We need a hand-operated gate valve for high vacuum, to go between a chamber and its pump so that labs can shut off one side without venting the other. It has a CF160 flange on both sides, with tapped holes, and open it must leave the full 152 mm bore of the pipework free. We expect to sell about 400 a year. This is a premium product: tightness and long life come before price, but we can't pay for tooling that 400 a year won't carry.

Space is tight. Keep it to 85 mm between the flange faces, 700 mm long and 250 mm wide. Away from the flanges there is 120 mm of room along the pipe's axis. One person has to lift it in, so 17 kg at most, and it gets mounted in any position. Shut, it must hold 1 bar from either side without anyone holding the handle. Users level the pressures to within 25 mbar before they move it. Then it should take one hand, no more than 80 N and no more than ten turns, stay wherever it is left, and show from outside whether it is open.

Customers run at 1e-9 mbar and will test for helium leaks under 2e-10 mbar l/s, also while the valve is being moved. They bake the body at 150 °C; the hand end sits outside the heating jacket and stays below 80 °C. No grease or rubbed-off seal may get into the vacuum. We want 20,000 cycles between overhauls, and an overhaul must not mean unbolting the valve's body from the pipe.

---

**What the gate must withstand**

A seal just outside the 152 mm bore runs on about 159.5 mm. One bar on that circle is 0.1 MPa × 19,980 mm² = 2.0 kN. Squeezing the rubber takes perhaps 1.6 kN more, an estimate still to be tested. With pressure from the seat side I add the two, so the gate's support is sized for 3.6 kN. For the drive I allow 100 N on a 41 mm crank, about 4 N·m.

**Moving 163 mm without a long drive**

1. **A linkage multiplies the stem's stroke.** The gate must slide 163 mm to clear the bore. A stem pushing it directly is simpler, but its bellows would grow from 60 mm to about 60 × 163/39 = 250 mm. That alone takes the valve from 618 to about 810 mm, over the limit. Instead, the stem pushes two upper links near their anchor, and their far end swings through about 73°. A 98 mm lower link then rolls the carriage. The stem moves only 38.9 mm.

2. **The linkage locks itself.** Shut, the knee lies 3° past straight, and a dog on the lower link rests on a stop pin. Pressure from the seat side presses the dog harder, so the screw needn't hold the load. The stem sits 54 mm off the middle, which puts its short link in line with it at closing.

**Sealing without scuffing**

3. **Slide first, then press.** A gate that slides in contact would drag its O-ring over the seat. Here the front wheels meet the end plate first. The rear block keeps coming, and two toggle links push the gate 2.5 mm sideways. Wedges could do the same, but they rub dry in vacuum: at a 20° slope and a friction of 0.3 they need about twice the push.

4. **Toggles at 70°.** They cut the push on the linkage to 3.6 kN / tan 70° = 1.3 kN. At 45° it would be the full 3.6 kN.

5. **An 8 mm central pin in aged 17-4PH.** Each side carries 1.8 kN from gate boss to toggle over 8.7 mm, and 0.65 kN from front carriage to toggle over 18.4 mm. Together that is 19.8 N·m on 49.7 mm³, or about 400 MPa. A 6 mm pin would see about 950 MPa, too near yield.

6. **The seal.** A 3.5 mm FKM cord sits in a vented dovetail 2.6 mm deep. With 0.05 mm between gate and seat it is squeezed (3.5 − 2.6 − 0.05)/3.5 = 24%. The seat is the metal stop for pressure from behind. An eccentric wrist pin takes up the joints' play.

7. **Six wheels between two walls.** They are 30.4 mm in a 31 mm space, so they guide the carriage in any position. When shut, the rear four bear where the port flange backs the wall. A return spring helps to lift the gate before it slides back.

**Getting motion through the wall**

8. **A bellows, not a sliding shaft seal.** A shaft seal leaks a little as it moves and carries grease inward. The 316L bellows has 40 folds of 0.15 mm foil, 12 mm solid, and works between 60 and 21 mm. Air is inside it, vacuum outside. A key in a bronze bush keeps the thread's torque off it.

9. **A two-start Tr16 × 5 screw, left hand, so clockwise shuts.** The stroke takes 38.9/5 = 7.8 turns. The nut turns in two 6005 bearings, so the wheel doesn't rise. Air pushes the stem inward with about 0.1 MPa × 830 mm² = 83 N, only 0.07 N·m at the nut. An O-ring under the handwheel drags with about 1 N·m, an estimate, and is meant to hold any opening. An indicator is flush when shut and stands out 38.9 mm when open.

**A flat case that resists the air**

10. **3 mm sheet in 304.** The largest free panel is about 174 × 188 mm. As a clamped plate it sees 0.34 × 0.1 × 174²/3² = 114 MPa. At 2 mm it would be 257 MPa, above yield. A case milled from solid wastes most of its block, and a casting needs patterns and risks porosity.

11. **A bolted bonnet carries the whole mechanism.** Twenty M6 screws hold it, heads on the body side. Its 2.5 mm FKM cord is squeezed 24% in a 1.9 mm groove.

**Making 400 a year**

- Case halves: laser cut, bent, and welded over a mandrel; ports bored afterwards.
- Port flanges, gate, stem, tube and cap: turned in 304. Knife edges need a clean finish, and weld lips need room for chill rings.
- Body flange and bonnet plate: milled from flat bar, with rounded inside corners.
- Links and rear block: laser cut 17-4PH, reamed, aged and honed. Links are one 6 mm stock thickness.
- Front carriage: laser cut 304 plate, reamed from its edges.
- End plate and anchor: laser cut 304.
- Bellows: thin diaphragms, edge welded. Return spring: coiled from 301 spring wire.
- Wheels, pivot pins and central pin: turned 17-4PH with a DLC dry film, since no grease is allowed there; the toggle links get it too. The wrist pin is the same steel, uncoated, so the bare lower link may gall on it: it needs DLC before release.
- Screw in 303, nut and bush in phosphor bronze: steel runs on bronze, in grease, on the air side.
- Housings, wheel and handle: turned 6061-T6, though the lower housing must become stainless steel before release.
- Bought: bearings, O-rings, screws, circlips, E-clips, dowels, key and spring pin.

**From welded body to set gate**

1. Weld case, port flanges, end plate and body flange; electropolish.
2. Join stem, disc, key, bellows and cap. Weld anchor and tube to the bonnet, then the cap to the tube.
3. Press in the bush, pin on the lead screw, fit the indicator.
4. Centre the lower housing on the bush and screw it down. Run on the upper housing with its bearings and nut, then fit wheel and handle.
5. Build the carriage with gate, spring, toggles and wheels; pin it to the linkage.
6. Crank it open, slide it into the body and tighten the bonnet.
7. Shut it, set the wrist pin through the back port and lock it. Cycle and leak test.

**Check against the brief**

- CF160 with tapped holes: met, 20 M8 threads on 181 mm on each side.
- Bore: met, 152.4 mm; the open gate's edge stands nominally 2.5 mm clear of it.
- Flange faces: met, 76 of 85 mm.
- Length and width: met, 618 of 700 and 222 of 250 mm.
- Room along the pipe's axis: met, 101 of 120 mm at the handwheel. The wheel stands 12.5 mm past each flange face, so a broad chamber wall could foul it.
- Mass: met, 15.1 of 17 kg.
- Turns: met, 7.8 of ten.
- 80 N at the handle: to be tested; I estimate 55 N with pressures level. Against a full bar it would be about 125 N, so levelling matters.
- 1 bar either way: to be tested. From the seat side the squeeze may fall to about 19% at the gate's weakest edge.
- Locked when shut, visible state: met, with the knee 3° past straight and the indicator moving 38.9 mm. Staying at part opening: to be tested with the drag ring.
- Any mounting position: missed with the seat or the handwheel facing down, and in every position while 25 mbar presses from behind; to be tested in the others with equal pressures. The return spring lifts with only about 0.68 N·m / 77 mm = 9 N. Seat down, the gate's 12 N and about 2 N of the front carriage weigh against it, and the linkage's pull can drag the ring sideways instead of lifting it. Handwheel down, gate and front carriage stand on the toggles with about 17 N; these lie at 44° as the gate travels, and press it toward the seat with 17 N × tan 44° = 16 N. Tilted between the two, that makes up to √(14² + 16²) = 21 N, and 25 mbar behind the gate adds 0.0025 MPa × 19,980 mm² = 50 N. Over the front carriage's 77 mm these 71 N would take 5.5 N·m, too much for any wire that fits beside the central pin. So before release the spring must be made to turn the 10 mm toggles instead of bearing on the rear block, with well over 71 N × 10 mm × cos 44° = 0.5 N·m. The room for it has to be worked out, and the crank may turn a little harder.
- Base pressure, helium leak (also while moving) and bake: to be tested. Helium soaks through FKM, so the leak test's length must be agreed with the buyer, or the bonnet needs a metal seal. Apart from the thin DLC film, the two FKM rings are the only non-metal in the vacuum.
- Hand end below 80 °C: likely missed. The aluminium lower housing conducts 167 W/m·K × 588 mm² / 66 mm = 1.5 W/K from a bonnet at 150 °C; housings and wheel shed perhaps 0.5 W/K, which leaves its top near 120 °C. It must become stainless steel, which gives about 50 °C by the same sum.
- No grease in the vacuum: met by the layout; it stays on the air side of the bellows.
- No scuffing: missed with the seat or the handwheel facing down, and in every position with 25 mbar behind the gate, as above; there the dragging ring sheds rubber into the vacuum. Otherwise the travelling O-ring is nominally 1.6 mm off the seat, and about 0.8 mm at the gate's edge if the rear block tilts within its wheels' 0.6 mm of play. To be tested with real tolerances.
- 20,000 cycles: to be tested.
- Overhaul in the pipe: met for changing the seals. Missed for new links, because resetting the wrist pin needs the back port open. Before release it needs a bench jig for setting the pin, which copies the distances measured on each body in the works; how well that repeats the squeeze has to be tested.
- Price and tooling: not costed; quotes must show whether 400 a year carry the welding mandrel and any bellows dies.

Two weak spots remain. Under 1 bar the rear wheels press on the 304 wall with about 600 MPa, which may leave faint marks where they stand. There are no side rollers either: the wheels' coated faces take the linkage's side thrust, up to 1.3 kN × 32/93 = 450 N. Before release the wall needs hardened strips under the wheels, which must shrink to make room, and the rear block needs side rollers.

The model still has the return spring bearing on the rear block, the aluminium lower housing and the bare wrist pin, and it lacks the strips, the side rollers and the bench jig for the wrist pin.

design.py (build123d, millimetres) builds the pieces and their assembly, and ends with product, the parts list, where each made piece names the folder of its shop programs. Its other words: bodies: what moves as one, the first standing still; joins: how the copies of a body hold; joints: a tree, each at 0 in the pose drawn; flexible: thin and springy; stops: copies that meet at the end of a range; loops: pins that close a linkage; couples: gears, screws, belts and cables; followers: pushed along until they touch; springs: their two ends; order: each copy with the way it comes from, and how far; show: about six seconds of the product at work; stands: false if it is held, hung or bolted down; mounted: what a wall, door or bench holds; yearly: how many are made in a year; spec: the ratings, loads, sizes and flows of such a product; lead: screwed in along its way. Part 1 of 2:

FILE: design.py
"""Manual gate valve DN160 CF, bellows sealed, with an over-centre linkage; it stands shut."""
from math import acos, asin, atan2, copysign, cos, degrees, radians, sin, sqrt, tan

from build123d import *


# Fits
PLAY, SIDE_PLAY, WELD_GAP = 0.05, 0.2, 0.1
PIN_PLAY, DOWEL_PRESS = 0.03, 0.01  # of ground pins
PRESS, EDGE = 0.03, 0.5
M6_CLEAR, M4_CLEAR = 6.6, 4.5
STUD_L, STUD_NECK, STUD_NECK_L = 11, 4.7, 2  # M6 ends of turned pieces
DRIVER_SLOT = 2

# Ports: CF160 flanges to ISO 3669
BORE, CF_D, CF_EDGE, FACE_TO_FACE = 152.4, 203, 0.8, 76
CF_RECESS, CF_KNIFE, CF_FOOT = 171.4, 166.1, 165.7
CF_TIP, CF_FLOOR, CF_FLANK = 0.65, 1.2, 20
CF_ROOT = CF_TIP + (CF_RECESS - CF_KNIFE) / 2 * tan(radians(CF_FLANK))
CF_ROOT_R = 0.5  # a ball mill finishes the flank
CF_CIRCLE, CF_HOLES = 181, 20
CF_TAP, CF_SINK, CF_DRILLED = 8, 8.6, 16
LEAK_W, LEAK_DEEP = 1.5, 1
SPIGOT_D, SEAT_D, SEAT_PROUD = 170, 166, 0.5

# Body; x runs from the ports' axis toward the end plate. The inside welds' beads are left off
CASE_W, CASE_T, WALL, BEND_R = 194, 37, 3, 3
END_X, END_T, MOUTH_X = 92, 5, -259
STITCH_AT, STITCH_L, STITCH_H = 72, 22, 1  # tabs on the end plate's rim, fused into stitch welds outside
PLATE_L, PLATE_W, PLATE_T, PLATE_R = 222, 62, 15, 3
SOCKET = 8  # the case's seat in the body flange
CORD, GLAND_W, GLAND_DEEP, GLAND_OFF = 2.5, 3.2, 1.9, 2.9  # bonnet O-ring, squeezed 24%
SIDE_BOLTS, SIDE_ROW = (14, 42, 73, 93), 25
END_BOLT = (104, 12.5)
BOLTS = [(i * x, j * y) for x, y in [(x, SIDE_ROW) for x in SIDE_BOLTS] + [END_BOLT] for i in (1, -1) for j in (1, -1)]
ROOM_W, ROOM_T = CASE_W - 2 * WALL, CASE_T - 2 * WALL
CF_T = (FACE_TO_FACE - CASE_T) / 2
CASE_X, JOINT_X, BONNET_X = MOUTH_X - SOCKET, MOUTH_X - PLATE_T, MOUTH_X - 2 * PLATE_T

# Housings and handwheel; heights count outward from the bonnet
DRIVE_OFF = -54
FOOT_L, FOOT_W, FOOT_T, FOOT_R = 70, 58, 5, 5
FOOT_PITCH = (58, 44)
LOWER_D, LOWER_H, LOWER_BLEND = 57, 82, 1
COLLAR_D, COLLAR_T, COLLAR_CIRCLE, COLLAR_SCREWS = 75, 7, 66, 6
UPPER_D, UPPER_H, UPPER_COLLAR, UPPER_CONE = 64, 74, 16, 3
HUB_AT, HUB_D, HUB_H, HUB_EDGE = 149, 74, 22, 2
RIM_D, RIM_T, RIM_EDGE, DISH = 101, 10, 1, 4
CRANK_R, CRANK_ANGLE = 41, -16
HANDLE_L, HANDLE_FOOT, HANDLE_TIP, HANDLE_ROUND = 42, 12, 15.5, 2

# Their insides
LOWER_BORE, KEEPER_D, FOOT_DRILLED, COLLAR_DRILLED = 50, 32, 11, 13
REGISTER_D, REGISTER_H, REGISTER_DEEP = 51, 2, 38
BEARING_D, BEARING_T, BEARING_SPLIT, LIP_D = 47, 12, 32, 40  # two bearings 6005
BORE_RING, SHAFT_RING = (49.5, 1.75, 1.85), (23.9, 1.2, 1.3)  # DIN 472 and 471: groove, thickness, groove's width
SKIRT_D, SKIRT_H, HUB_WEB = 65.5, 8, 2
DRAG_BORE, DRAG_CORD, DRAG_W, DRAG_AT = 62, 2, 2.7, 71  # O-ring under the skirt: about 1 N m of drag holds the gate at any opening
SET_SCREW_AT, SET_SCREW_L = 15, 20
SHOULDER_D, SHOULDER_L, SHOULDER_HEAD, SHOULDER_HEAD_T = 8, 30, 10, 4.5
HANDLE_BORE, HANDLE_CUP, HANDLE_HUB = 8.1, 10.5, SHOULDER_L - 2 * SIDE_PLAY

# Stem and bellows
TUBE_D, TUBE_WALL, TUBE_SEAT, THROAT = 47, 1.5, 4, (36, 28)
BELLOWS_D, BELLOWS_BORE, BELLOWS_L = 42, 23, 60
BELLOWS_PLY, BELLOWS_FOLDS = 0.15, 40  # stiff enough to stand straight with the air inside it
WELD_LIP, WELD_NECK, NEST_D, NEST_DEEP = 0.3, 38, 36, 0.5
DISC_AT, DISC_T = -2, 3
CAP_T, CAP_NECK, CAP_SPIGOT = 8, 2.3, 3
BUSH_D, BUSH_TAIL, BUSH_LEAD, BUSH_L = 22, 21.2, 1, 25
BUSH_RIM, BUSH_RIM_T = 36, 2
PILOT_H, PILOT_BORE = 3.5, 24  # the bush centres the lower housing, and so the nut, on the stem
KEY, KEY_L, KEY_AT, KEY_SEAT = 5, 50, 43, 3  # DIN 6885; it slides in the bush and keeps the thread's torque off the bellows
KEYWAY_W, KEYWAY_R = 5.07, 9.3  # a sliding fit, D10, once the bush is pressed in; the air in the bellows leaves over the key, and round the indicator
STEM_D, TENON_D, TENON_L = 14, 10, 9.5
FORK_D, FORK_NOSE, FORK_SLOT = 22, 8, 19

# Lead screw and nut: Tr16 x 5 (P2.5), left hand so that clockwise shuts
THREAD_D, LEAD, STARTS, THREAD_TIP, THREAD_ANGLE = 16, 5, 2, 0.9, 30
SCREW_AT, SCREW_ROOT, ENGAGED = 72.5, 13, 18.5
BOSS_D, BOSS_H, RELIEF_D, RELIEF_L = 22, 12, 12.8, 10
CROSS_PIN, CROSS_PIN_L, CROSS_PIN_AT = 4, 20, 4.5
NUT_D, NUT_RIM, NUT_RIM_T = 25, 31, 4
NUT_THREAD, NUT_CORE, NUT_ROOT, NUT_BORE = 24, 13.5, 16.5, 17
NUT_FLAT, NUT_FLAT_L = 1, 24
INDICATOR_D, INDICATOR_HOLE, INDICATOR_DRILLED = 8, 9, 14.5

# Linkage
GATE_TRAVEL, OVER_CENTRE = 163, 3
LINK_T, EYE_R = 6, 8
ANCHOR_OFF, ANCHOR_H, ANCHOR_SEAT = -82, 13, 2
UPPER_L, PUSH_HOLE = 146, (24.5, 22)  # shut, the stem link lies in line with the stem
LOWER_L, LOWER_R, WRIST_OFF = 98, 10, -10  # and the lower link points at the gate's centre
STEM_LINK_L, STEM_LINK_R = 22, 7
STOP_AT, DOG_L, DOG_W = 24, 26, 22
PIN_D, PIN_HEAD, PIN_HEAD_T, PIN_TAIL = 8, 11, 1.5, 1.25
CLIP_GROOVE, CLIP_D, CLIP_T = 6, 12, 0.7
SLOT_W = LINK_T + 2 * SIDE_PLAY
STACK = SLOT_W + 2 * LINK_T
GRIP = STACK + 2 * SIDE_PLAY

# The eccentric wrist pin sets the gate's squeeze; it is turned and locked through the back port
THROW, THROW_ANGLE = 1.5, 60  # a larger angle (clockwise there) pushes the block on: about 85 takes up the pins' play
WRIST_HEAD, WRIST_D, WRIST_TIP = 14, 10, 6
LOCK_D, LOCK_L, LOCK_GROOVE, LOCK_VENT = 5, 10, 13, 2

# Gate and carriage; y counts from the case's middle, away from the seat
GATE_D, GATE_T, GATE_BACK, GATE_RIM = 168, 7, 156, 5.5
GATE_GAP, LIFT = 0.05, 2.5  # the seat is the gate's metal stop
SEAL_BORE, SEAL_CORD = 156, 3.5  # squeezed 24% when shut, 0.7 to 1.6 clear of the seat when it travels
DOVETAIL_W, DOVETAIL_DEEP, DOVETAIL_ANGLE, DOVETAIL_R, VENT_D = 6, 2.6, 60, 0.2, 6.2
LUG, LUG_AT, PIN_H = 11, 34, 7
TOGGLE_L, TOGGLE_ANGLE, TOGGLE_R = 10, 70, 6  # so steep that the linkage bears a third of the sealing force, and its play and growth count a third
TOGGLE_PIN, TOGGLE_PIN_L, HEEL_CLEAR = 6, 20, 6.5
WHEEL_D, WHEEL_W, WHEEL_R, WHEEL_HUB, WHEEL_CUP = 30.4, 9.5, 3.5, 7.5, 14
AXLE_X, CLIP_ROOM = 42, 10  # the rear block's two axles keep the gate level, and share the sealing force clear of the port's weld
BLOCK_T, BLOCK_NOSE, RAIL_X, ELBOW_AT = 19.5, -45, 14, 60
CORNER_R, SAW_D = 3.5, 80
FRAME_T, ARM_W, BAR_W, NECK_W = 12, 8, 22, 10
SCOOP_X, SCOOP_W, SCOOP_R, SCOOP_DEEP = 15, 134, 40, 1.5  # room in the front carriage for the lifted gate
BAY_X = 10  # room for the spring
WIRE, COIL_R, COIL_PITCH, COILS = 2.2, 5.75, 2.7, 12
LEG_L, LEG_ANGLE, LEG_HOLE, LEG_DEEP, PRELOAD = 17, 20, 6, 10, 80


def polar(length, angle):
    return Vector(length * cos(radians(angle)), length * sin(radians(angle)))


def heading(v):
    return degrees(atan2(v.Y, v.X))


GATE_Y = SEAT_PROUD + GATE_GAP - ROOM_T / 2
BLOCK_Y = GATE_Y + GATE_T + LIFT  # the lifted gate lies on the rear block
AXLE_Y = (ROOM_T - WHEEL_D) / 2
CHEEK = BLOCK_Y + BLOCK_T - SLOT_W / 2
CENTRE = Vector(0, GATE_Y + GATE_T + PIN_H)
HEEL = CENTRE + polar(TOGGLE_L, 180 - TOGGLE_ANGLE)
REAR, MID = Vector(-AXLE_X, AXLE_Y), Vector(AXLE_X, AXLE_Y)
FRONT = Vector(END_X - WHEEL_D / 2, -AXLE_Y)  # the return spring's leg holds these wheels on the seat's wall
FRAME_L = (FRONT - CENTRE).length
TOGGLE_FLAT = degrees(asin(sin(radians(TOGGLE_ANGLE)) - LIFT / TOGGLE_L))
OVERRUN = polar(TOGGLE_L, TOGGLE_FLAT).X + HEEL.X
BUCKLE = degrees(LIFT / FRAME_L)
TOGGLE_AT = LUG_AT + LUG / 2 + SIDE_PLAY
RAIL_AT = TOGGLE_AT + LINK_T + SIDE_PLAY
ARM_AT = LUG_AT - LUG / 2 - SIDE_PLAY - ARM_W
WHEEL_AT = ROOM_W / 2 - AXLE_Y - WHEEL_W
EAR_OUT = WHEEL_AT - SIDE_PLAY
EAR_IN = WHEEL_AT + WHEEL_HUB - STACK
HEEL_OUT = TOGGLE_AT + TOGGLE_PIN_L
SEAL_R = (SEAL_BORE + SEAL_CORD) / 2
MOUTH_W = DOVETAIL_W - 2 * DOVETAIL_DEEP / tan(radians(DOVETAIL_ANGLE))
COIL_H = COIL_PITCH * (COILS + 2 * LEG_ANGLE / 360)
COIL_OFF = COIL_R - (WIRE + PIN_D) / 2  # the coil hangs on the central pin
LEG_Y = CENTRE.Y + COIL_OFF + BAY_X * tan(radians(LEG_ANGLE)) - (COIL_R + WIRE / 2) / cos(radians(LEG_ANGLE)) + LEG_HOLE / 2
LEG_OFF = LEG_Y - CENTRE.Y - (FRONT.Y - CENTRE.Y) * BAY_X / FRAME_L

# The linkage, shut (knee past centre) and open
ANCHOR = Vector(JOINT_X + ANCHOR_H, ANCHOR_OFF)
LOCKED = Vector(UPPER_L, 0) + polar(LOWER_L, OVER_CENTRE)
WRIST = Vector(ANCHOR.X + sqrt(LOCKED.length**2 - (WRIST_OFF - ANCHOR_OFF) ** 2), WRIST_OFF)
JOURNAL = WRIST - polar(THROW, THROW_ANGLE)


def linkage(wrist):
    """The upper links' angle, and the places of knee, push pin and stem pin."""
    span = wrist - ANCHOR
    swing = degrees(acos((UPPER_L**2 + span.length**2 - LOWER_L**2) / (2 * UPPER_L * span.length)))
    angle = heading(span) + (-swing if wrist == WRIST else swing)
    push = ANCHOR + Vector(PUSH_HOLE).rotate(Axis.Z, angle)
    return angle, ANCHOR + polar(UPPER_L, angle), push, Vector(push.X - sqrt(STEM_LINK_L**2 - (push.Y - DRIVE_OFF) ** 2), DRIVE_OFF)


SHUT_ANGLE, KNEE, PUSH, FORK = linkage(WRIST)
*_, FORK_OPEN = linkage(WRIST - Vector(GATE_TRAVEL + OVERRUN, 0))
SAW_X = JOURNAL.X + THROW + LOWER_R + EDGE - SAW_D / 2
STROKE = round(FORK.X - FORK_OPEN.X, 1)
FORK_AT = BONNET_X - FORK.X
TUBE_BORE = TUBE_D - 2 * TUBE_WALL
CAP_AT, CAP_FIT = DISC_AT + DISC_T + BELLOWS_L, TUBE_BORE - WELD_GAP
BUSH_BORE = STEM_D + PRESS  # pressing closes it to size
KEEPER_AT = CAP_AT + CAP_T + BUSH_RIM_T + EDGE  # a shoulder in the lower housing shuts the guide bush in
NUT_AT = SCREW_AT + BOSS_H + STROKE  # the lead screw's boss meets the nut when the valve is open
SCREW_L = BOSS_H + STROKE + ENGAGED
BEARING_AT = NUT_AT + NUT_RIM_T
HANDWHEEL_H = HUB_H + DISH + RIM_T
NUT_L = HUB_AT + HANDWHEEL_H - HUB_WEB - NUT_AT  # the handwheel seats on the nut's end
INDICATOR_AT = SCREW_AT + SCREW_L
INDICATOR_L = HUB_AT + HANDWHEEL_H - INDICATOR_AT
FOOT_HOLES = [(i * FOOT_PITCH[0] / 2, j * FOOT_PITCH[1] / 2) for i in (1, -1) for j in (1, -1)]
COLLAR_HOLES = [tuple(polar(COLLAR_CIRCLE / 2, 360 * (i + 0.5) / COLLAR_SCREWS))[:2] for i in range(COLLAR_SCREWS)]
PORT_HOLES = [tuple(polar(CF_CIRCLE / 2, 360 * (i + 0.5) / CF_HOLES))[:2] for i in range(CF_HOLES)]
UP = (Align.CENTER, Align.CENTER, Align.MIN)
CUT = Mode.SUBTRACT
SIDES = (1, -1)


def rod(d, start, end, mode=Mode.ADD):
    with Locations((0, 0, min(start, end))):
        Cylinder(d / 2, abs(end - start), align=UP, mode=mode)


def rims(part, d):
    return part.edges().filter_by(GeomType.CIRCLE).filter_by(lambda e: abs(e.radius - d / 2) < 0.001)


def ends(part):
    edges = part.edges().sort_by(Axis.Z)
    return [edges[0], edges[-1]]


def ring(d, bore, length):
    with BuildPart() as part:
        rod(d, 0, length)
        rod(bore, 0, length, CUT)
    return part.part


def mirrored(half):
    return half + [(x, -y) for x, y in reversed(half)]


# ---- Body
def make_port_flange(proud=0):
    """The sealing face lies on z = 0."""
    with BuildPart() as flange:
        rod(CF_D, -CF_T, 0)
        chamfer(rims(flange, CF_D), CF_EDGE)
        rod(SPIGOT_D, -CF_T - WALL, -CF_T)
        rod(SEAT_D, -CF_T - WALL - proud, -CF_T)
        Hole(BORE / 2)
        with BuildSketch(Plane.XZ) as recess:  # gasket recess and knife edge
            Polygon((0, 0), (0, -CF_FLOOR), (CF_FOOT / 2, -CF_FLOOR), (CF_KNIFE / 2, -CF_TIP), (CF_RECESS / 2, -CF_ROOT), (CF_RECESS / 2, 0), align=None)
            fillet(recess.vertices().sort_by(Axis.Y)[0], CF_ROOT_R)
        revolve(axis=Axis.Z, mode=CUT)
        with BuildSketch():  # leak-test grooves
            with PolarLocations(CF_D / 2, 2):
                SlotCenterToCenter(CF_D - CF_RECESS, LEAK_W)
        extrude(amount=-LEAK_DEEP, mode=CUT)
        with Locations(*PORT_HOLES):
            CounterSinkHole(CF_TAP / 2, CF_SINK / 2, CF_DRILLED, 90)
    return flange.part


def make_seat_flange():
    return make_port_flange(SEAT_PROUD)


def make_case_half():
    """A channel that lies on its back, the port at the origin."""
    with BuildPart() as half:
        with BuildSketch(Plane.YZ.offset(CASE_X)):
            with Locations((0, CASE_T / 2)):
                RectangleRounded(CASE_W, CASE_T, BEND_R + WALL)
                RectangleRounded(ROOM_W, ROOM_T, BEND_R, mode=CUT)
        extrude(amount=END_X - CASE_X)
        split(bisect_by=Plane.XY.offset(CASE_T / 2), keep=Keep.BOTTOM)
        Hole((SPIGOT_D + WELD_GAP) / 2)
    return half.part


def make_end_plate():
    with BuildPart() as plate:
        with BuildSketch():
            RectangleRounded(CASE_W, CASE_T, BEND_R + WALL)
            with GridLocations(2 * STITCH_AT, 0, 2, 1):
                RectangleRounded(STITCH_L, CASE_T + 2 * STITCH_H, BEND_R)
        extrude(amount=END_T)
    return plate.part


def room(grow, mode=Mode.ADD):
    """The case's inside outline, grown all round."""
    return RectangleRounded(ROOM_W + 2 * grow, ROOM_T + 2 * grow, BEND_R + grow, mode=mode)


def make_body_flange():
    """The sealing face lies on z = 0."""
    with BuildPart() as flange:
        with BuildSketch():
            RectangleRounded(PLATE_L, PLATE_W, PLATE_R)
            room(0, CUT)
        extrude(amount=-PLATE_T)
        with BuildSketch(Plane.XY.offset(-PLATE_T)):
            room(WALL + WELD_GAP)
        extrude(amount=SOCKET, mode=CUT)
        with BuildSketch():
            room(GLAND_OFF + GLAND_W / 2)
            room(GLAND_OFF - GLAND_W / 2, CUT)
        extrude(amount=-GLAND_DEEP, mode=CUT)
        with Locations(*BOLTS):
            Hole(M6_CLEAR / 2)
    return flange.part


def anchor_slot():
    """It places the anchor, which is welded along its two sides only; the slot's ends vent its foot."""
    return SlotCenterPoint((ANCHOR_OFF + EYE_R / 2, 0), (ANCHOR_OFF - EYE_R, 0), LINK_T + WELD_GAP)


def make_bonnet_plate():
    """The air side lies on z = 0."""
    with BuildPart() as plate:
        with BuildSketch():
            RectangleRounded(PLATE_L, PLATE_W, PLATE_R)
            with Locations((DRIVE_OFF, 0)):
                SlotOverall(*THROAT, mode=CUT)
        extrude(amount=-PLATE_T)
        with BuildSketch(Plane.XY.offset(-PLATE_T)):
            anchor_slot()
        extrude(amount=ANCHOR_SEAT, mode=CUT)
        with Locations(*BOLTS):
            Hole(6 / 2)
        with Locations((DRIVE_OFF, 0)):
            rod(TUBE_D + WELD_GAP, -TUBE_SEAT, 0, CUT)
            with Locations(*FOOT_HOLES):
                Hole(6 / 2, FOOT_DRILLED)
    return plate.part


def make_anchor():
    with BuildPart() as lug:
        with BuildSketch():
            Circle(EYE_R)
            Rectangle(ANCHOR_H + ANCHOR_SEAT, 2 * EYE_R, align=(Align.MAX, Align.CENTER))
        extrude(amount=LINK_T)
        Hole(PIN_D / 2)
    return lug.part


# ---- Stem and its seal
def make_bonnet_tube():
    return ring(TUBE_D, TUBE_BORE, TUBE_SEAT + CAP_AT + CAP_SPIGOT)


def weld_lip(face, way, neck):
    """A thin lip that is edge welded to the bellows' last diaphragm, with room for chill rings behind it and for the ripples within."""
    rod(WELD_NECK, face, face + way * neck)
    rod(BELLOWS_D, face, face + way * WELD_LIP)
    rod(NEST_D, face, face + way * NEST_DEEP, CUT)


def make_tube_cap():
    """The weld through the tube's wall melts the short spigot, and leaves no crevice."""
    with BuildPart() as cap:
        weld_lip(0, 1, CAP_NECK)
        rod(CAP_FIT, CAP_NECK, CAP_SPIGOT)
        rod(TUBE_D, CAP_SPIGOT, CAP_T)
        Hole(BUSH_D / 2)
    return cap.part


def make_bellows():
    """Laser welded to the cap and to the stem's disc: air inside, vacuum outside."""
    return ring(BELLOWS_D, BELLOWS_BORE, BELLOWS_L)


def make_stem_disc():
    with BuildPart() as disc:
        weld_lip(DISC_T, -1, DISC_T)
        Hole(STEM_D / 2)
    return disc.part


def make_stem():
    tip, top = FORK_AT - FORK_NOSE, SCREW_AT + TENON_L
    with BuildPart() as stem:
        rod(FORK_D, tip, DISC_AT)
        rod(STEM_D - PLAY, DISC_AT, SCREW_AT)
        rod(TENON_D - PLAY, SCREW_AT, top)
        chamfer(ends(stem)[1], EDGE)
        with Locations((0, 0, tip)):
            Box(FORK_D, SLOT_W, FORK_SLOT, align=UP, mode=CUT)
            with GridLocations(0, STACK + FORK_D, 1, 2):
                Box(FORK_D, FORK_D, FORK_SLOT, align=UP, mode=CUT)
        with Locations(Plane.XZ.shift_origin((0, 0, FORK_AT))):
            Hole(PIN_D / 2)
        with Locations(Plane.XZ.shift_origin((0, 0, SCREW_AT + CROSS_PIN_AT))):
            Hole(CROSS_PIN / 2)
        add(make_stem_key(), mode=CUT)
    return stem.part


def make_guide_bush():
    with BuildPart() as bush:
        rod(BUSH_RIM, 0, BUSH_RIM_T)
        rod(KEEPER_D - PLAY, 0, BUSH_RIM_T + PILOT_H)
        chamfer(ends(bush)[1], EDGE)
        rod(PILOT_BORE, BUSH_RIM_T, BUSH_RIM_T + PILOT_H, CUT)
        rod(BUSH_D + PRESS, -CAP_T, 0)
        with Locations((0, 0, -CAP_T - BUSH_LEAD)):
            Cone(BUSH_TAIL / 2, (BUSH_D + PRESS) / 2, BUSH_LEAD, align=UP)
        rod(BUSH_TAIL, -BUSH_L, -CAP_T)
        Hole(BUSH_BORE / 2)
        Box(KEYWAY_R, KEYWAY_W, 2 * BUSH_L, align=(Align.MIN, Align.CENTER, Align.CENTER), mode=CUT)
    return bush.part


# ---- Drive
def thread_grooves(root, crest, start, end):
    """Single left-hand turns of the groove, a pitch apart from start to end."""
    out = (crest - root) * 0.56
    wide = THREAD_TIP / 2 + abs(out) * tan(radians(THREAD_ANGLE / 2))
    helix = Helix(LEAD, LEAD, root / 2, lefthand=True)
    with BuildPart() as turn:
        with BuildSketch(Plane.XZ):
            Polygon(*mirrored([(root / 2, THREAD_TIP / 2), (root / 2 + out, wide)]), align=None)
        sweep(path=helix, is_frenet=True)
    step = copysign(LEAD / STARTS, end - start)
    return [Pos(Z=start + n * step) * turn.part for n in range(int((end - start) / step) + 1)]


def make_lead_screw():
    grooves = thread_grooves(SCREW_ROOT, THREAD_D, SCREW_L, BOSS_H + RELIEF_L - LEAD - 1)
    with BuildPart() as screw:
        rod(BOSS_D, 0, BOSS_H)
        rod(RELIEF_D, BOSS_H, BOSS_H + RELIEF_L)
        rod(THREAD_D, BOSS_H + RELIEF_L, SCREW_L)
        chamfer(ends(screw)[1], (THREAD_D - RELIEF_D) / 2)
        rod(TENON_D, 0, TENON_L + 0.5, CUT)
        rod(6, SCREW_L - INDICATOR_DRILLED, SCREW_L, CUT)
        with Locations(Plane.XZ.shift_origin((0, 0, CROSS_PIN_AT))):
            Hole(CROSS_PIN / 2)
        for groove in grooves:
            add(groove, mode=CUT)
    return screw.part


def stud():
    """An M6 end with its relief, below z = 0."""
    rod(STUD_NECK, -STUD_NECK_L, 0)
    rod(6, -STUD_L, -STUD_NECK_L)


def make_indicator():
    """Flush with the handwheel when shut; it stands out by the stroke when open."""
    with BuildPart() as pin:
        stud()
        rod(INDICATOR_D, 0, INDICATOR_L)
        chamfer(ends(pin), EDGE)
    return pin.part


def make_drive_nut():
    grooves = thread_grooves(NUT_ROOT, NUT_CORE, -LEAD, NUT_THREAD)
    groove = NUT_RIM_T + 2 * BEARING_T
    with BuildPart() as nut:
        rod(NUT_RIM, 0, NUT_RIM_T)
        rod(NUT_D, NUT_RIM_T, groove)
        rod(SHAFT_RING[0], groove, groove + SHAFT_RING[2])
        rod(NUT_D, groove + SHAFT_RING[2], NUT_L)
        chamfer(ends(nut)[1], EDGE)
        with Locations(Rot(X=180)):
            CounterSinkHole(NUT_CORE / 2, NUT_BORE / 2, NUT_L, 90)
        rod(NUT_BORE, NUT_THREAD, NUT_L, CUT)
        with Locations((0, NUT_D - NUT_FLAT, NUT_L - NUT_FLAT_L)):
            Box(NUT_D, NUT_D, NUT_FLAT_L, align=UP, mode=CUT)
        for turn in grooves:
            add(turn, mode=CUT)
    return nut.part


def make_lower_housing():
    with BuildPart() as housing:
        with BuildSketch():
            RectangleRounded(FOOT_L, FOOT_W, FOOT_R)
            with Locations(*FOOT_HOLES):
                Circle(M6_CLEAR / 2, mode=CUT)
        extrude(amount=FOOT_T)
        rod(LOWER_D, FOOT_T, LOWER_H)
        with BuildSketch(Plane.XY.offset(LOWER_H)):
            Circle(COLLAR_D / 2)
            with Locations(*COLLAR_HOLES):
                Circle(M4_CLEAR / 2, mode=CUT)
        extrude(amount=-COLLAR_T)
        fillet(rims(housing, LOWER_D).sort_by(Axis.Z)[-1], LOWER_BLEND)
        rod(REGISTER_D - PLAY, LOWER_H, LOWER_H + REGISTER_H)
        Hole(KEEPER_D / 2)
        rod(LOWER_BORE, 0, KEEPER_AT, CUT)
    return housing.part


def make_upper_housing():
    seat = BEARING_AT - LOWER_H
    with BuildPart() as housing:
        rod(COLLAR_D, 0, UPPER_COLLAR)
        with Locations((0, 0, UPPER_COLLAR)):
            Cone(COLLAR_D / 2, UPPER_D / 2, UPPER_CONE, align=UP)
        rod(UPPER_D, 0, DRAG_AT - DRAG_W / 2)
        rod(DRAG_BORE, 0, UPPER_H)
        rod(UPPER_D, DRAG_AT + DRAG_W / 2, UPPER_H)
        Hole(LIP_D / 2)
        rod(BEARING_D, 0, seat + 2 * BEARING_T, CUT)
        rod(REGISTER_D, 0, REGISTER_DEEP, CUT)
        rod(BORE_RING[0], seat - BORE_RING[2], seat, CUT)
        with Locations(*COLLAR_HOLES):
            rod(4, 0, COLLAR_DRILLED, CUT)
    return housing.part


def make_handwheel():
    with BuildPart() as wheel:
        rod(HUB_D, 0, HUB_H)
        with Locations((0, 0, HUB_H)):
            Cone(HUB_D / 2, RIM_D / 2, DISH, align=UP)
        rod(RIM_D, HUB_H + DISH, HANDWHEEL_H)
        chamfer(ends(wheel)[0], HUB_EDGE)
        chamfer(ends(wheel)[1], RIM_EDGE)
        rod(SKIRT_D, 0, SKIRT_H, CUT)
        chamfer(rims(wheel, SKIRT_D).sort_by(Axis.Z)[0], RIM_EDGE)
        rod(NUT_D + PLAY, 0, HANDWHEEL_H - HUB_WEB, CUT)
        Hole(INDICATOR_HOLE / 2)
        with Locations((CRANK_R, 0)):
            Hole(6 / 2)
        with Locations(Plane.ZX.shift_origin((0, 0, SET_SCREW_AT))):
            rod(6, 0, HUB_D, CUT)
    return wheel.part


def make_handle():
    with BuildPart() as handle:
        Cone(HANDLE_FOOT / 2, HANDLE_TIP / 2, HANDLE_L, align=UP)
        fillet(ends(handle)[1], HANDLE_ROUND)
        Hole(HANDLE_BORE / 2)
        rod(HANDLE_CUP, HANDLE_HUB, HANDLE_L, CUT)
    return handle.part


def make_shoulder_screw():
    top = SHOULDER_L + SHOULDER_HEAD_T
    with BuildPart() as screw:
        stud()
        rod(SHOULDER_D, 0, SHOULDER_L)
        rod(SHOULDER_HEAD, SHOULDER_L, top)
        chamfer(ends(screw), EDGE)
        with Locations((0, 0, top)):
            Box(SHOULDER_HEAD, DRIVER_SLOT, 2 * DRIVER_SLOT, mode=CUT)
    return screw.part


# ---- Linkage
def make_upper_link():
    with BuildPart() as link:
        with BuildSketch() as plan:
            SlotCenterPoint((UPPER_L / 2, 0), (UPPER_L, 0), 2 * EYE_R)
            SlotCenterPoint((PUSH_HOLE[0], PUSH_HOLE[1] / 2), PUSH_HOLE, 2 * EYE_R)
            fillet(plan.vertices().sort_by_distance((PUSH_HOLE[0], EYE_R, 0))[:2], EYE_R)
        extrude(amount=LINK_T)
        with Locations((0, 0), PUSH_HOLE, (UPPER_L - STOP_AT, 0), (UPPER_L, 0)):
            Hole(PIN_D / 2)
    return link.part


def plain_link(length, radius, far_hole):
    with BuildPart() as link:
        with BuildSketch():
            SlotCenterPoint((length / 2, 0), (length, 0), 2 * radius)
            Circle(PIN_D / 2, mode=CUT)
            with Locations((length, 0)):
                Circle(far_hole / 2, mode=CUT)
        extrude(amount=LINK_T)
    return link.part


def make_stem_link():
    return plain_link(STEM_LINK_L, STEM_LINK_R, PIN_D)


def make_toggle_link():
    return plain_link(TOGGLE_L, TOGGLE_R, TOGGLE_PIN + PIN_PLAY)


def make_lower_link():
    face = PIN_D / 2 + STOP_AT * sin(radians(OVER_CENTRE))
    with BuildPart() as link:
        with BuildSketch():  # the dog that meets the stop pin
            Polygon((0, face), (LOWER_L / 2, LOWER_R), (0, DOG_W), (-DOG_L, LOWER_R), (-DOG_L, face), align=None)
        extrude(amount=LINK_T)
        add(plain_link(LOWER_L, LOWER_R, WRIST_D))
        fillet(link.edges().filter_by(Axis.Z).sort_by_distance((-LOWER_R, face, 0))[0], CORNER_R)
    return link.part


def make_pivot_pin():
    """With the groove for an E-clip DIN 6799."""
    groove = GRIP + CLIP_T + PLAY
    with BuildPart() as pin:
        rod(PIN_HEAD, -PIN_HEAD_T, 0)
        rod(PIN_D - PIN_PLAY, 0, GRIP)
        rod(CLIP_GROOVE, GRIP, groove)
        rod(PIN_D - PIN_PLAY, groove, groove + PIN_TAIL)
    return pin.part


def make_central_pin():
    """The rear block's rails shut it in."""
    with BuildPart() as pin:
        rod(PIN_D - PIN_PLAY, SIDE_PLAY - RAIL_AT, RAIL_AT - SIDE_PLAY)
        chamfer(ends(pin), EDGE)
    return pin.part


def make_wrist_pin():
    """The head lies on z = 0, its slot in line with the throw; the lock screw bears in its groove."""
    with BuildPart() as pin:
        rod(WRIST_HEAD - PLAY, 0, (CHEEK - LOCK_D) / 2)
        rod(LOCK_GROOVE, 0, CHEEK)
        rod(WRIST_HEAD - PLAY, (CHEEK + LOCK_D) / 2, CHEEK)
        with Locations((THROW, 0)):
            rod(WRIST_D - PIN_PLAY, CHEEK, CHEEK + SLOT_W)
        rod(WRIST_TIP - PLAY, CHEEK, BLOCK_T - SIDE_PLAY)
        Box(WRIST_HEAD, DRIVER_SLOT, 2 * DRIVER_SLOT, mode=CUT)
    return pin.part


# ---- Gate and carriage
def make_gate():
    """The sealing face lies on z = 0."""
    pin = CENTRE.Y - GATE_Y
    with BuildPart() as gate:
        with BuildSketch(Plane.XZ) as section:  # the bevel on its back clears the wheels' clips
            Polygon((0, 0), (SEAL_R - MOUTH_W / 2, 0), (SEAL_R - DOVETAIL_W / 2, DOVETAIL_DEEP), (SEAL_R + DOVETAIL_W / 2, DOVETAIL_DEEP), (SEAL_R + MOUTH_W / 2, 0),
                    (GATE_D / 2, 0), (GATE_D / 2, GATE_RIM), (GATE_BACK / 2, GATE_T), (0, GATE_T), align=None)
            fillet(section.vertices().sort_by_distance((SEAL_R, 0, 0))[:2], DOVETAIL_R)
        revolve(axis=Axis.Z)
        with Locations((-SEAL_R, 0)):  # the cutter's way in, which vents the groove
            rod(VENT_D, 0, DOVETAIL_DEEP, CUT)
        with GridLocations(0, 2 * LUG_AT, 1, 2):
            Box(LUG, LUG, pin + LUG / 2, align=UP)
        with Locations(Plane.XZ.shift_origin((0, 0, pin))):
            Hole(PIN_D / 2)
    return gate.part


def make_rear_block():
    """A bar with two rails, on four wheels, that takes the lower link's push to the toggles; the side toward the gate lies on z = 0."""
    ear, root = AXLE_X + EYE_R, AXLE_X - CLIP_ROOM
    with BuildPart() as block:
        with BuildSketch() as plan:
            Polygon(*mirrored([(-BAY_X, ARM_AT), (-RAIL_X, RAIL_AT), (RAIL_X, RAIL_AT), (root, EAR_IN), (ear, EAR_IN), (ear, EAR_OUT),
                               (-ear, EAR_OUT), (-ear, EAR_IN), (-root, EAR_IN), (-root, ELBOW_AT), (BLOCK_NOSE, ELBOW_AT - EYE_R)]), align=None)
            fillet(plan.vertices(), CORNER_R)
        extrude(amount=BLOCK_T)
        with Locations((JOURNAL.X, -JOURNAL.Y, BLOCK_T)):
            CounterBoreHole(WRIST_TIP / 2, WRIST_HEAD / 2, CHEEK)
        with Locations(Plane.YZ.shift_origin((0, -JOURNAL.Y, BLOCK_T - CHEEK / 2))):
            rod(LOCK_D, BLOCK_NOSE, JOURNAL.X, CUT)
            rod(LOCK_VENT, JOURNAL.X, 0, CUT)
        with Locations((SAW_X, -JOURNAL.Y, -BLOCK_Y)):  # sawn slot for the lower link
            Cylinder(SAW_D / 2, SLOT_W, mode=CUT)
        with Locations(*[Plane.XZ.shift_origin((s * AXLE_X, 0, AXLE_Y - BLOCK_Y)) for s in SIDES]):
            for s in SIDES:
                rod(PIN_D, s * EAR_IN, s * EAR_OUT, CUT)
        with Locations(Plane.XZ.shift_origin((HEEL.X, 0, HEEL.Y - BLOCK_Y))):
            Hole((TOGGLE_PIN - DOWEL_PRESS) / 2)
            for s in SIDES:
                rod(HEEL_CLEAR, s * HEEL_OUT, s * EAR_OUT, CUT)
        with Locations(Plane.YZ.shift_origin((0, COIL_H / 2, LEG_Y - BLOCK_Y))):
            rod(LEG_HOLE, -BAY_X - LEG_DEEP, 0, CUT)
    return block.part


def make_front_carriage():
    """Hinged on the central pin, along y; it holds the gate over the bore once its wheels meet the end plate."""
    out, ear, root = ARM_AT + ARM_W, FRAME_L + EYE_R, FRAME_L - CLIP_ROOM
    with BuildPart() as frame:
        with BuildSketch() as plan:
            Polygon(*mirrored([(BAY_X + BAR_W, ARM_AT), (root, ELBOW_AT), (root, EAR_IN), (ear, EAR_IN), (ear, EAR_OUT), (root - NECK_W, EAR_OUT),
                               (root - NECK_W, ELBOW_AT + EYE_R), (BAY_X, out), (-LUG / 2, out), (-LUG / 2, ARM_AT), (BAY_X, ARM_AT)]), align=None)
            fillet(plan.vertices().filter_by_position(Axis.X, BAR_W, END_X), CORNER_R)
        extrude(amount=FRAME_T / 2, both=True)
        with BuildSketch(Plane((SCOOP_X, 0, -FRAME_T / 2))):
            RectangleRounded(SCOOP_W, SCOOP_W, SCOOP_R, align=(Align.MIN, Align.CENTER))
        extrude(amount=SCOOP_DEEP, mode=CUT)
        with Locations(Plane.XZ, Plane.XZ.shift_origin((FRAME_L, 0, 0))):
            Hole(PIN_D / 2)
        with Locations(Plane.YZ.shift_origin((0, -COIL_H / 2, LEG_OFF))):
            rod(LEG_HOLE, 0, BAY_X + LEG_DEEP, CUT)
    return frame.part


def make_wheel():
    with BuildPart() as wheel:
        rod(WHEEL_D, 0, WHEEL_W)
        fillet(ends(wheel)[1], WHEEL_R)
        Hole(PIN_D / 2)
        rod(WHEEL_CUP, WHEEL_HUB, WHEEL_W, CUT)
    return wheel.part


def make_return_spring():
    """Torsion spring round the central pin; its legs bear in rear block and front carriage, and it draws the gate off the seat."""
    coil = Helix(COIL_PITCH, COIL_H, COIL_R, center=(0, 0, -COIL_H / 2)).rotate(Axis.Z, -90 - LEG_ANGLE)
    with BuildPart() as spring:
        with BuildLine() as path:
            leg = Line(coil @ 0 - polar(LEG_L, -LEG_ANGLE), coil @ 0)
            add(coil)
            Line(coil @ 1, coil @ 1 + polar(LEG_L, LEG_ANGLE))
        with BuildSketch(Plane(leg @ 0, z_dir=leg % 0)):
            Circle(WIRE / 2)
        sweep(path=path.line)
    return spring.part


# ---- Bought; the circlips' lugs and the bearings' balls are left off
def make_cap_screw(d, length, head, key):
    with BuildPart() as screw:
        rod(d, -length, 0)
        rod(head, 0, d)
        chamfer(ends(screw), d / 12)
        with BuildSketch(Plane.XY.offset(d)):
            RegularPolygon(key / 2, 6, major_radius=False)
        extrude(amount=-0.55 * d, mode=CUT)
    return screw.part


def make_set_screw(d, length):
    with BuildPart() as screw:
        rod(d, -length, 0)
        chamfer(ends(screw)[0], 0.6)
        with BuildSketch():
            RegularPolygon(d / 4, 6, major_radius=False)
        extrude(amount=-0.6 * d, mode=CUT)
    return screw.part


def make_dowel(d, length):
    with BuildPart() as dowel:
        rod(d, 0, length)
        chamfer(ends(dowel)[0], EDGE)
    return dowel.part


def make_stem_key():
    """As it lies in the stem."""
    with BuildPart() as key:
        with BuildSketch(Plane.YZ.offset(STEM_D / 2 - KEY_SEAT)):
            with Locations((0, KEY_AT)):
                SlotOverall(KEY_L, KEY, 90)
        extrude(amount=KEY)
    return key.part


def make_open_ring(d, bore, thick, gap):
    """Circlips, E-clips and the slotted spring pin."""
    with BuildPart() as clip:
        with BuildSketch():
            Circle(d / 2)
            Circle(bore / 2, mode=CUT)
            Rectangle(d, gap, align=(Align.MIN, Align.CENTER), mode=CUT)
        extrude(amount=thick)
    return clip.part


def make_o_ring(bore, cord):
    with BuildPart() as seal:
        Torus((bore + cord) / 2, cord / 2)
    return seal.part


def make_bonnet_seal():
    path = room(GLAND_OFF).wire()
    with BuildPart() as seal:
        with BuildSketch(Plane(path @ 0, z_dir=path % 0)):
            Circle(CORD / 2)
        sweep(path=path)
    return seal.part


# ---- Places
MIDDLE = PLATE_L / 2


def across(x, up=0):
    """Square to the case, z toward the handwheel."""
    return Location((x, 0, MIDDLE + up), (0, -90, 0))


def drive(height):
    return across(BONNET_X - height, DRIVE_OFF)


def crank(height):
    return drive(height) * Rot(Z=CRANK_ANGLE)


def flat(point, y, angle=0):
    """In the plane of the linkage, z toward the seat."""
    return Location((point.X, y, MIDDLE + point.Y), (90, 0, angle))


def behind(y):
    """On the ports' axis, z away from the seat."""
    return Location((0, y, MIDDLE), (-90, 0, 0))


def axle(point, up, way=1):
    """On a pin of the carriage, z upward or downward."""
    return Location((point.X, point.Y, MIDDLE + up), (0 if way > 0 else 180, 0, 0))


def spot(place):
    return list(place.position)

PORT = Vector(0, 0)
AXLES = REAR, MID, FRONT
STOP = flat(KNEE - polar(STOP_AT, SHUT_ANGLE), GRIP / 2, 180)
PIVOTS = [flat(p, GRIP / 2, 180) for p in (ANCHOR, PUSH, FORK, KNEE)]
PIVOTS += [axle(p, s * (WHEEL_AT + WHEEL_HUB + SIDE_PLAY), -s) * Rot(Z=90 * s) for p in AXLES for s in SIDES]

if __name__ == "__main__":
    half, upper, toggle, pin, wheel = make_case_half(), make_upper_link(), make_toggle_link(), make_pivot_pin(), make_wheel()
    bolt, foot_screw, collar_screw = make_cap_screw(6, 25, 10, 5), make_cap_screw(6, 12, 10, 5), make_cap_screw(4, 16, 7, 3)
    inner, outer = ring(BEARING_SPLIT, NUT_D, BEARING_T), ring(BEARING_D, BEARING_SPLIT + 0.2, BEARING_T)
    clip, heel_pin = make_open_ring(CLIP_D, CLIP_GROOVE, CLIP_T, 5.2), make_dowel(TOGGLE_PIN, TOGGLE_PIN_L)
    assembly = Compound(children=[
        behind(-CASE_T / 2) * half,  # Case half-1
        flat(PORT, CASE_T / 2) * half,  # Case half-2
        flat(PORT, -FACE_TO_FACE / 2) * make_seat_flange(),  # Seat flange-1
        behind(FACE_TO_FACE / 2) * make_port_flange(),  # Port flange-1
        across(END_X + END_T) * make_end_plate(),  # End plate-1
        across(JOINT_X) * make_body_flange(),  # Body flange-1
        across(JOINT_X + GLAND_DEEP - CORD / 2) * make_bonnet_seal(),  # Bonnet O-ring-1
        across(BONNET_X) * make_bonnet_plate(),  # Bonnet plate-1
        *[across(MOUTH_X) * Location(p) * Rot(X=180) * bolt for p in BOLTS],  # Bonnet screw
        flat(ANCHOR, LINK_T / 2) * make_anchor(),  # Anchor-1
        drive(-TUBE_SEAT) * make_bonnet_tube(),  # Bonnet tube-1
        drive(CAP_AT) * make_tube_cap(),  # Tube cap-1
        drive(DISC_AT + DISC_T) * make_bellows(),  # Bellows-1
        drive(DISC_AT) * make_stem_disc(),  # Stem disc-1
        drive(0) * make_stem(),  # Stem-1
        drive(0) * make_stem_key(),  # Stem key-1
        drive(CAP_AT + CAP_T) * make_guide_bush(),  # Guide bush-1
        drive(SCREW_AT) * make_lead_screw(),  # Lead screw-1
        drive(SCREW_AT + CROSS_PIN_AT) * Rot(X=90) * Pos(Z=-CROSS_PIN_L / 2) * make_open_ring(CROSS_PIN, 2.4, CROSS_PIN_L, 0.5),  # Spring pin-1
        drive(INDICATOR_AT) * make_indicator(),  # Indicator-1
        drive(0) * make_lower_housing(),  # Lower housing-1
        *[drive(FOOT_T) * Location(p) * foot_screw for p in FOOT_HOLES],  # Foot screw
        drive(LOWER_H) * make_upper_housing(),  # Upper housing-1
        *[drive(LOWER_H - COLLAR_T) * Location(p) * Rot(X=180) * collar_screw for p in COLLAR_HOLES],  # Collar screw
        *[drive(BEARING_AT + i * BEARING_T) * inner for i in (0, 1)],  # Bearing inner ring
        *[drive(BEARING_AT + i * BEARING_T) * outer for i in (0, 1)],  # Bearing outer ring
        drive(BEARING_AT - BORE_RING[1]) * make_open_ring(BORE_RING[0], 41, BORE_RING[1], 7.3),  # Bore circlip-1
        crank(BEARING_AT + 2 * BEARING_T) * make_open_ring(30, *SHAFT_RING[:2], 4.2),  # Shaft circlip-1
        crank(NUT_AT) * make_drive_nut(),  # Drive nut-1
        drive(LOWER_H + DRAG_AT) * make_o_ring(DRAG_BORE, DRAG_CORD),  # Drag ring-1
        crank(HUB_AT) * make_handwheel(),  # Handwheel-1
        crank(HUB_AT + SET_SCREW_AT) * Rot(X=-90) * Pos(Z=NUT_D / 2 - NUT_FLAT + SET_SCREW_L) * make_set_screw(6, SET_SCREW_L),  # Set screw-1
        crank(HUB_AT + HANDWHEEL_H + SIDE_PLAY) * Pos(X=CRANK_R) * make_handle(),  # Handle-1
        crank(HUB_AT + HANDWHEEL_H) * Pos(X=CRANK_R) * make_shoulder_screw(),  # Shoulder screw-1
        *[flat(ANCHOR, y, SHUT_ANGLE) * upper for y in (STACK / 2, LINK_T - STACK / 2)],  # Upper link
        STOP * pin,  # Stop pin-1
        flat(FORK, LINK_T / 2, heading(PUSH - FORK)) * make_stem_link(),  # Stem link-1
        flat(KNEE, LINK_T / 2, heading(WRIST - KNEE)) * make_lower_link(),  # Lower link-1
        behind(BLOCK_Y) * make_rear_block(),  # Rear block-1
        flat(JOURNAL, BLOCK_Y + BLOCK_T, THROW_ANGLE) * make_wrist_pin(),  # Wrist pin-1
        across(JOURNAL.X - LOCK_GROOVE / 2 - LOCK_L, JOURNAL.Y) * Pos(Y=(SLOT_W + CHEEK) / 2) * make_set_screw(LOCK_D, LOCK_L),  # Lock screw-1
        *[axle(HEEL, s * TOGGLE_AT, s) * heel_pin for s in SIDES],  # Heel pin
        *[axle(CENTRE, up) * Rot(Z=180 - TOGGLE_ANGLE) * toggle for up in (TOGGLE_AT, -TOGGLE_AT - LINK_T)],  # Toggle link
        axle(CENTRE, 0) * make_central_pin(),  # Central pin-1
        axle(CENTRE, 0) * Rot(Z=heading(FRONT - CENTRE)) * Rot(X=-90) * make_front_carriage(),  # Front carriage-1
        axle(CENTRE, 0) * Pos(Y=COIL_OFF) * make_return_spring(),  # Return spring-1
        behind(GATE_Y) * make_gate(),  # Gate-1
        behind(GATE_Y + DOVETAIL_DEEP - SEAL_CORD / 2) * make_o_ring(SEAL_BORE, SEAL_CORD),  # Gate O-ring-1
        *[axle(p, s * WHEEL_AT, s) * wheel for p in AXLES for s in SIDES],  # Wheel
        *[place * pin for place in PIVOTS],  # Pivot pin
        *[place * Pos(Z=GRIP) * clip for place in PIVOTS + [STOP]],  # E-clip
    ])


def made(material, finish, *names):
    return {name: {"folder": name.lower().replace(" ", "_"), "material": material, "finish": finish} for name in names}


def copies(name, *numbers):
    return [f"{name}-{n}" for n in numbers]


def hinge(name, on, moves, place, axis, **more):
    return {"name": name, "type": "hinge", "on": on, "moves": moves, "at": spot(place), "axis": axis, **more}


def put(names, way, travel):
    return {"put": names if isinstance(names, list) else [names], "from": way, "travel": travel}


def screws(name, holes, length):
    """Each row is brought in from its side, and then driven along x."""
    return [{"put": [f"{name}-{n}" for n, (_, y) in enumerate(holes, 1) if y * s > 0], "path": [[length, 0, 0], [0, 70 * s, 0]]} for s in SIDES]


OUT, IN, SEAT, BACK, ABOVE, BELOW = [-1, 0, 0], [1, 0, 0], [0, -1, 0], [0, 1, 0], [0, 0, 1], [0, 0, -1]
TURNS = 360 * STROKE / LEAD
product = {
    "name": "Manual gate valve DN160 CF",
    "yearly": 400,
    "pieces": {
        **made("stainless steel 304", "stainless steel", "Case half", "Seat flange", "Port flange", "End plate", "Body flange", "Bonnet plate", "Anchor",
               "Bonnet tube", "Tube cap", "Stem disc", "Stem", "Front carriage", "Gate"),
        **made("stainless steel 17-4PH", "stainless steel", "Upper link", "Stem link", "Lower link", "Rear block", "Wrist pin", "Shoulder screw"),
        **made("stainless steel 17-4PH", "dark grey DLC", "Toggle link", "Wheel", "Pivot pin", "Central pin"),
        "Stop pin": {"folder": "pivot_pin", "material": "stainless steel 17-4PH", "finish": "dark grey DLC"},
        **made("stainless steel 316L", "stainless steel", "Bellows"),
        **made("stainless spring steel 301", "stainless steel", "Return spring"),
        **made("stainless steel 303", "stainless steel", "Lead screw"),
        **made("phosphor bronze", "bronze", "Drive nut", "Guide bush"),
        **made("aluminium 6061-T6", "black anodised", "Lower housing", "Upper housing", "Handwheel"),
        **made("aluminium 6061-T6", "aluminium", "Handle", "Indicator"),
        "Bonnet screw": {"bought": "ISO4762 M6x25", "finish": "stainless steel"},  # screws in stainless are silver plated against galling
        "Foot screw": {"bought": "ISO4762 M6x12", "finish": "stainless steel"},
        "Collar screw": {"bought": "ISO4762 M4x16", "finish": "stainless steel"},
        "Set screw": {"bought": "ISO4026 M6x20"},
        "Lock screw": {"bought": "ISO4026 M5x10", "finish": "stainless steel"},
        "Bearing inner ring": {"bought": "BEARING 6005"},
        "Bearing outer ring": {"bought": "BEARING 6005"},
        "Bore circlip": {"bought": "bore circlip DIN 472 47 x 1.75", "material": "spring steel", "finish": "blackened steel", "grams": 6.5, "flexible": True},
        "Shaft circlip": {"bought": "shaft circlip DIN 471 25 x 1.2", "material": "spring steel", "finish": "blackened steel", "grams": 1.8, "flexible": True},
        "Spring pin": {"bought": "slotted spring pin ISO 8752 4 x 20", "material": "spring steel", "finish": "blackened steel", "grams": 1.2},
        "E-clip": {"bought": "DIN6799 6", "finish": "stainless steel"},
        "Heel pin": {"bought": "hardened dowel pin 6 m6 x 20, stainless, ISO 8734", "material": "stainless steel 420, 50 HRC", "finish": "ground steel", "grams": 4.4},
        "Stem key": {"bought": "parallel key DIN6885 A 5 x 5 x 50, steel C45", "material": "steel C45", "finish": "ground steel", "grams": 9.6},
        "Drag ring": {"bought": "ORING 62x2", "material": "rubber FKM", "finish": "black rubber"},
        "Gate O-ring": {"bought": "ORING 156x3.5", "material": "rubber FKM", "finish": "black rubber"},
        "Bonnet O-ring": {"bought": "O-ring 138 x 2.5, FKM", "material": "rubber FKM", "finish": "black rubber", "grams": 4},  # stretched 2%, it clings in its groove
    },
    "bodies": {  # pivot and central pins are loose in all their eyes, and each wheel turns alone
        "body": [],
        "handwheel": ["Handwheel-1", "Drive nut-1", "Set screw-1", "Shoulder screw-1", "Shaft circlip-1", *copies("Bearing inner ring", 1, 2)],
        "handle": ["Handle-1"],
        "stem": ["Stem-1", "Stem disc-1", "Stem key-1", "Lead screw-1", "Spring pin-1", "Indicator-1", "Pivot pin-3", "E-clip-3"],
        "stem link": ["Stem link-1"],
        "upper links": [*copies("Upper link", 1, 2), "Stop pin-1", *copies("Pivot pin", 1, 2, 4), *copies("E-clip", 1, 2, 4, 11)],
        "lower link": ["Lower link-1"],
        "rear block": ["Rear block-1", "Wrist pin-1", "Lock screw-1", *copies("Heel pin", 1, 2), *copies("Pivot pin", 5, 6, 7, 8), *copies("E-clip", 5, 6, 7, 8)],
        "toggles": [*copies("Toggle link", 1, 2)],
        "front carriage": ["Front carriage-1", *copies("Pivot pin", 9, 10), *copies("E-clip", 9, 10), "Central pin-1", "Return spring-1"],
        "rear wheels": copies("Wheel", 1, 2),
        "middle wheels": copies("Wheel", 3, 4),
        "front wheels": copies("Wheel", 5, 6),
        "gate": ["Gate-1", "Gate O-ring-1"],
    },
    "joins": [  # TIG welds through the wall, from the vacuum side wherever the torch reaches, and flush where the wheels run
        *[[a, b, "weld"] for a, b in (("Seat flange-1", "Case half-1"), ("Port flange-1", "Case half-2"), ("Case half-1", "Case half-2"),
                                      ("End plate-1", "Case half-1"), ("End plate-1", "Case half-2"), ("Body flange-1", "Case half-1"), ("Body flange-1", "Case half-2"),
                                      ("Anchor-1", "Bonnet plate-1"), ("Bonnet tube-1", "Bonnet plate-1"), ("Tube cap-1", "Bonnet tube-1"), ("Stem disc-1", "Stem-1"))],
        ["Bellows-1", "Tube cap-1", "weld"],  # by laser; its other end is welded to the stem disc, which is another body
        *[[a, b, "press"] for a, b in (("Guide bush-1", "Tube cap-1"), ("Spring pin-1", "Lead screw-1"), ("Spring pin-1", "Stem-1"), ("Stem key-1", "Stem-1"),
                                       ("Heel pin-1", "Rear block-1"), ("Heel pin-2", "Rear block-1"))],
        *[[a, b, "glue"] for a, b in (("Set screw-1", "Handwheel-1"), ("Shoulder screw-1", "Handwheel-1"), ("Indicator-1", "Lead screw-1"))],  # threadlocker
    ],
    "joints": [
        hinge("crank", "body", "handwheel", drive(BEARING_AT), OUT, range=[0, TURNS], holds_by=["Drag ring-1", "Handwheel-1"]),
        hinge("handle", "handwheel", "handle", crank(HUB_AT + HANDWHEEL_H) * Pos(X=CRANK_R), OUT),
        {"name": "stem", "type": "slide", "on": "body", "moves": "stem", "at": spot(drive(CAP_AT)), "axis": OUT},
        hinge("fork", "stem", "stem link", flat(FORK, 0), SEAT),
        hinge("swing", "body", "upper links", flat(ANCHOR, 0), SEAT),
        hinge("knee", "upper links", "lower link", flat(KNEE, 0), SEAT),
        {"name": "travel", "type": "slide", "on": "body", "moves": "rear block", "at": spot(axle(REAR, 0)), "axis": OUT},
        hinge("toggle", "rear block", "toggles", axle(HEEL, 0), ABOVE, range=[-0.7, TOGGLE_ANGLE - TOGGLE_FLAT]),
        hinge("buckle", "toggles", "front carriage", axle(CENTRE, 0), BELOW, range=[-0.8, TOGGLE_ANGLE - TOGGLE_FLAT + BUCKLE]),
        hinge("rock", "front carriage", "gate", axle(CENTRE, 0), ABOVE, range=[0, BUCKLE]),  # near the seat it rocks freely, and the seat levels it
        hinge("rear axle", "rear block", "rear wheels", axle(REAR, 0), ABOVE),
        hinge("middle axle", "rear block", "middle wheels", axle(MID, 0), ABOVE),
        hinge("front axle", "front carriage", "front wheels", axle(FRONT, 0), ABOVE),
    ],
    "loops": [
        {"between": ["stem link", "upper links"], "at": spot(flat(PUSH, 0)), "axis": SEAT},
        {"between": ["lower link", "rear block"], "at": spot(flat(WRIST, 0)), "axis": SEAT},
    ],
    "couples": [{"follows": "stem", "drive": "crank", "ratio": LEAD / 360, "between": ["Lead screw-1", "Drive nut-1"], "left": True, "starts": STARTS}],
    "followers": [  # the return spring keeps the carriage flat until the end plate stops it; the toggles then lift the gate onto its seat
        *4 * [{"joint": "toggle", "between": ["Wheel-5", "End plate-1"], "toward": 1},  # in turn, since each contact shifts the other
              {"joint": "buckle", "between": ["Wheel-5", "Case half-1"], "toward": 1}],
        {"joint": "rock", "between": ["Gate-1", "Rear block-1"], "toward": -1},
    ],
    "stops": [{"joint": "crank", "at": 0, "between": ["Lower link-1", "Stop pin-1"]}, {"joint": "crank", "at": TURNS, "between": ["Lead screw-1", "Drive nut-1"]}],
    "springs": [{"copy": "Bellows-1", "from": ["body", spot(drive(CAP_AT))], "to": ["stem", spot(drive(DISC_AT + DISC_T))]},
                {"copy": "Return spring-1", "from": ["rear block", [-LEG_L, LEG_Y, MIDDLE - COIL_H / 2]], "to": ["front carriage", [LEG_L, LEG_Y, MIDDLE + COIL_H / 2]]}],
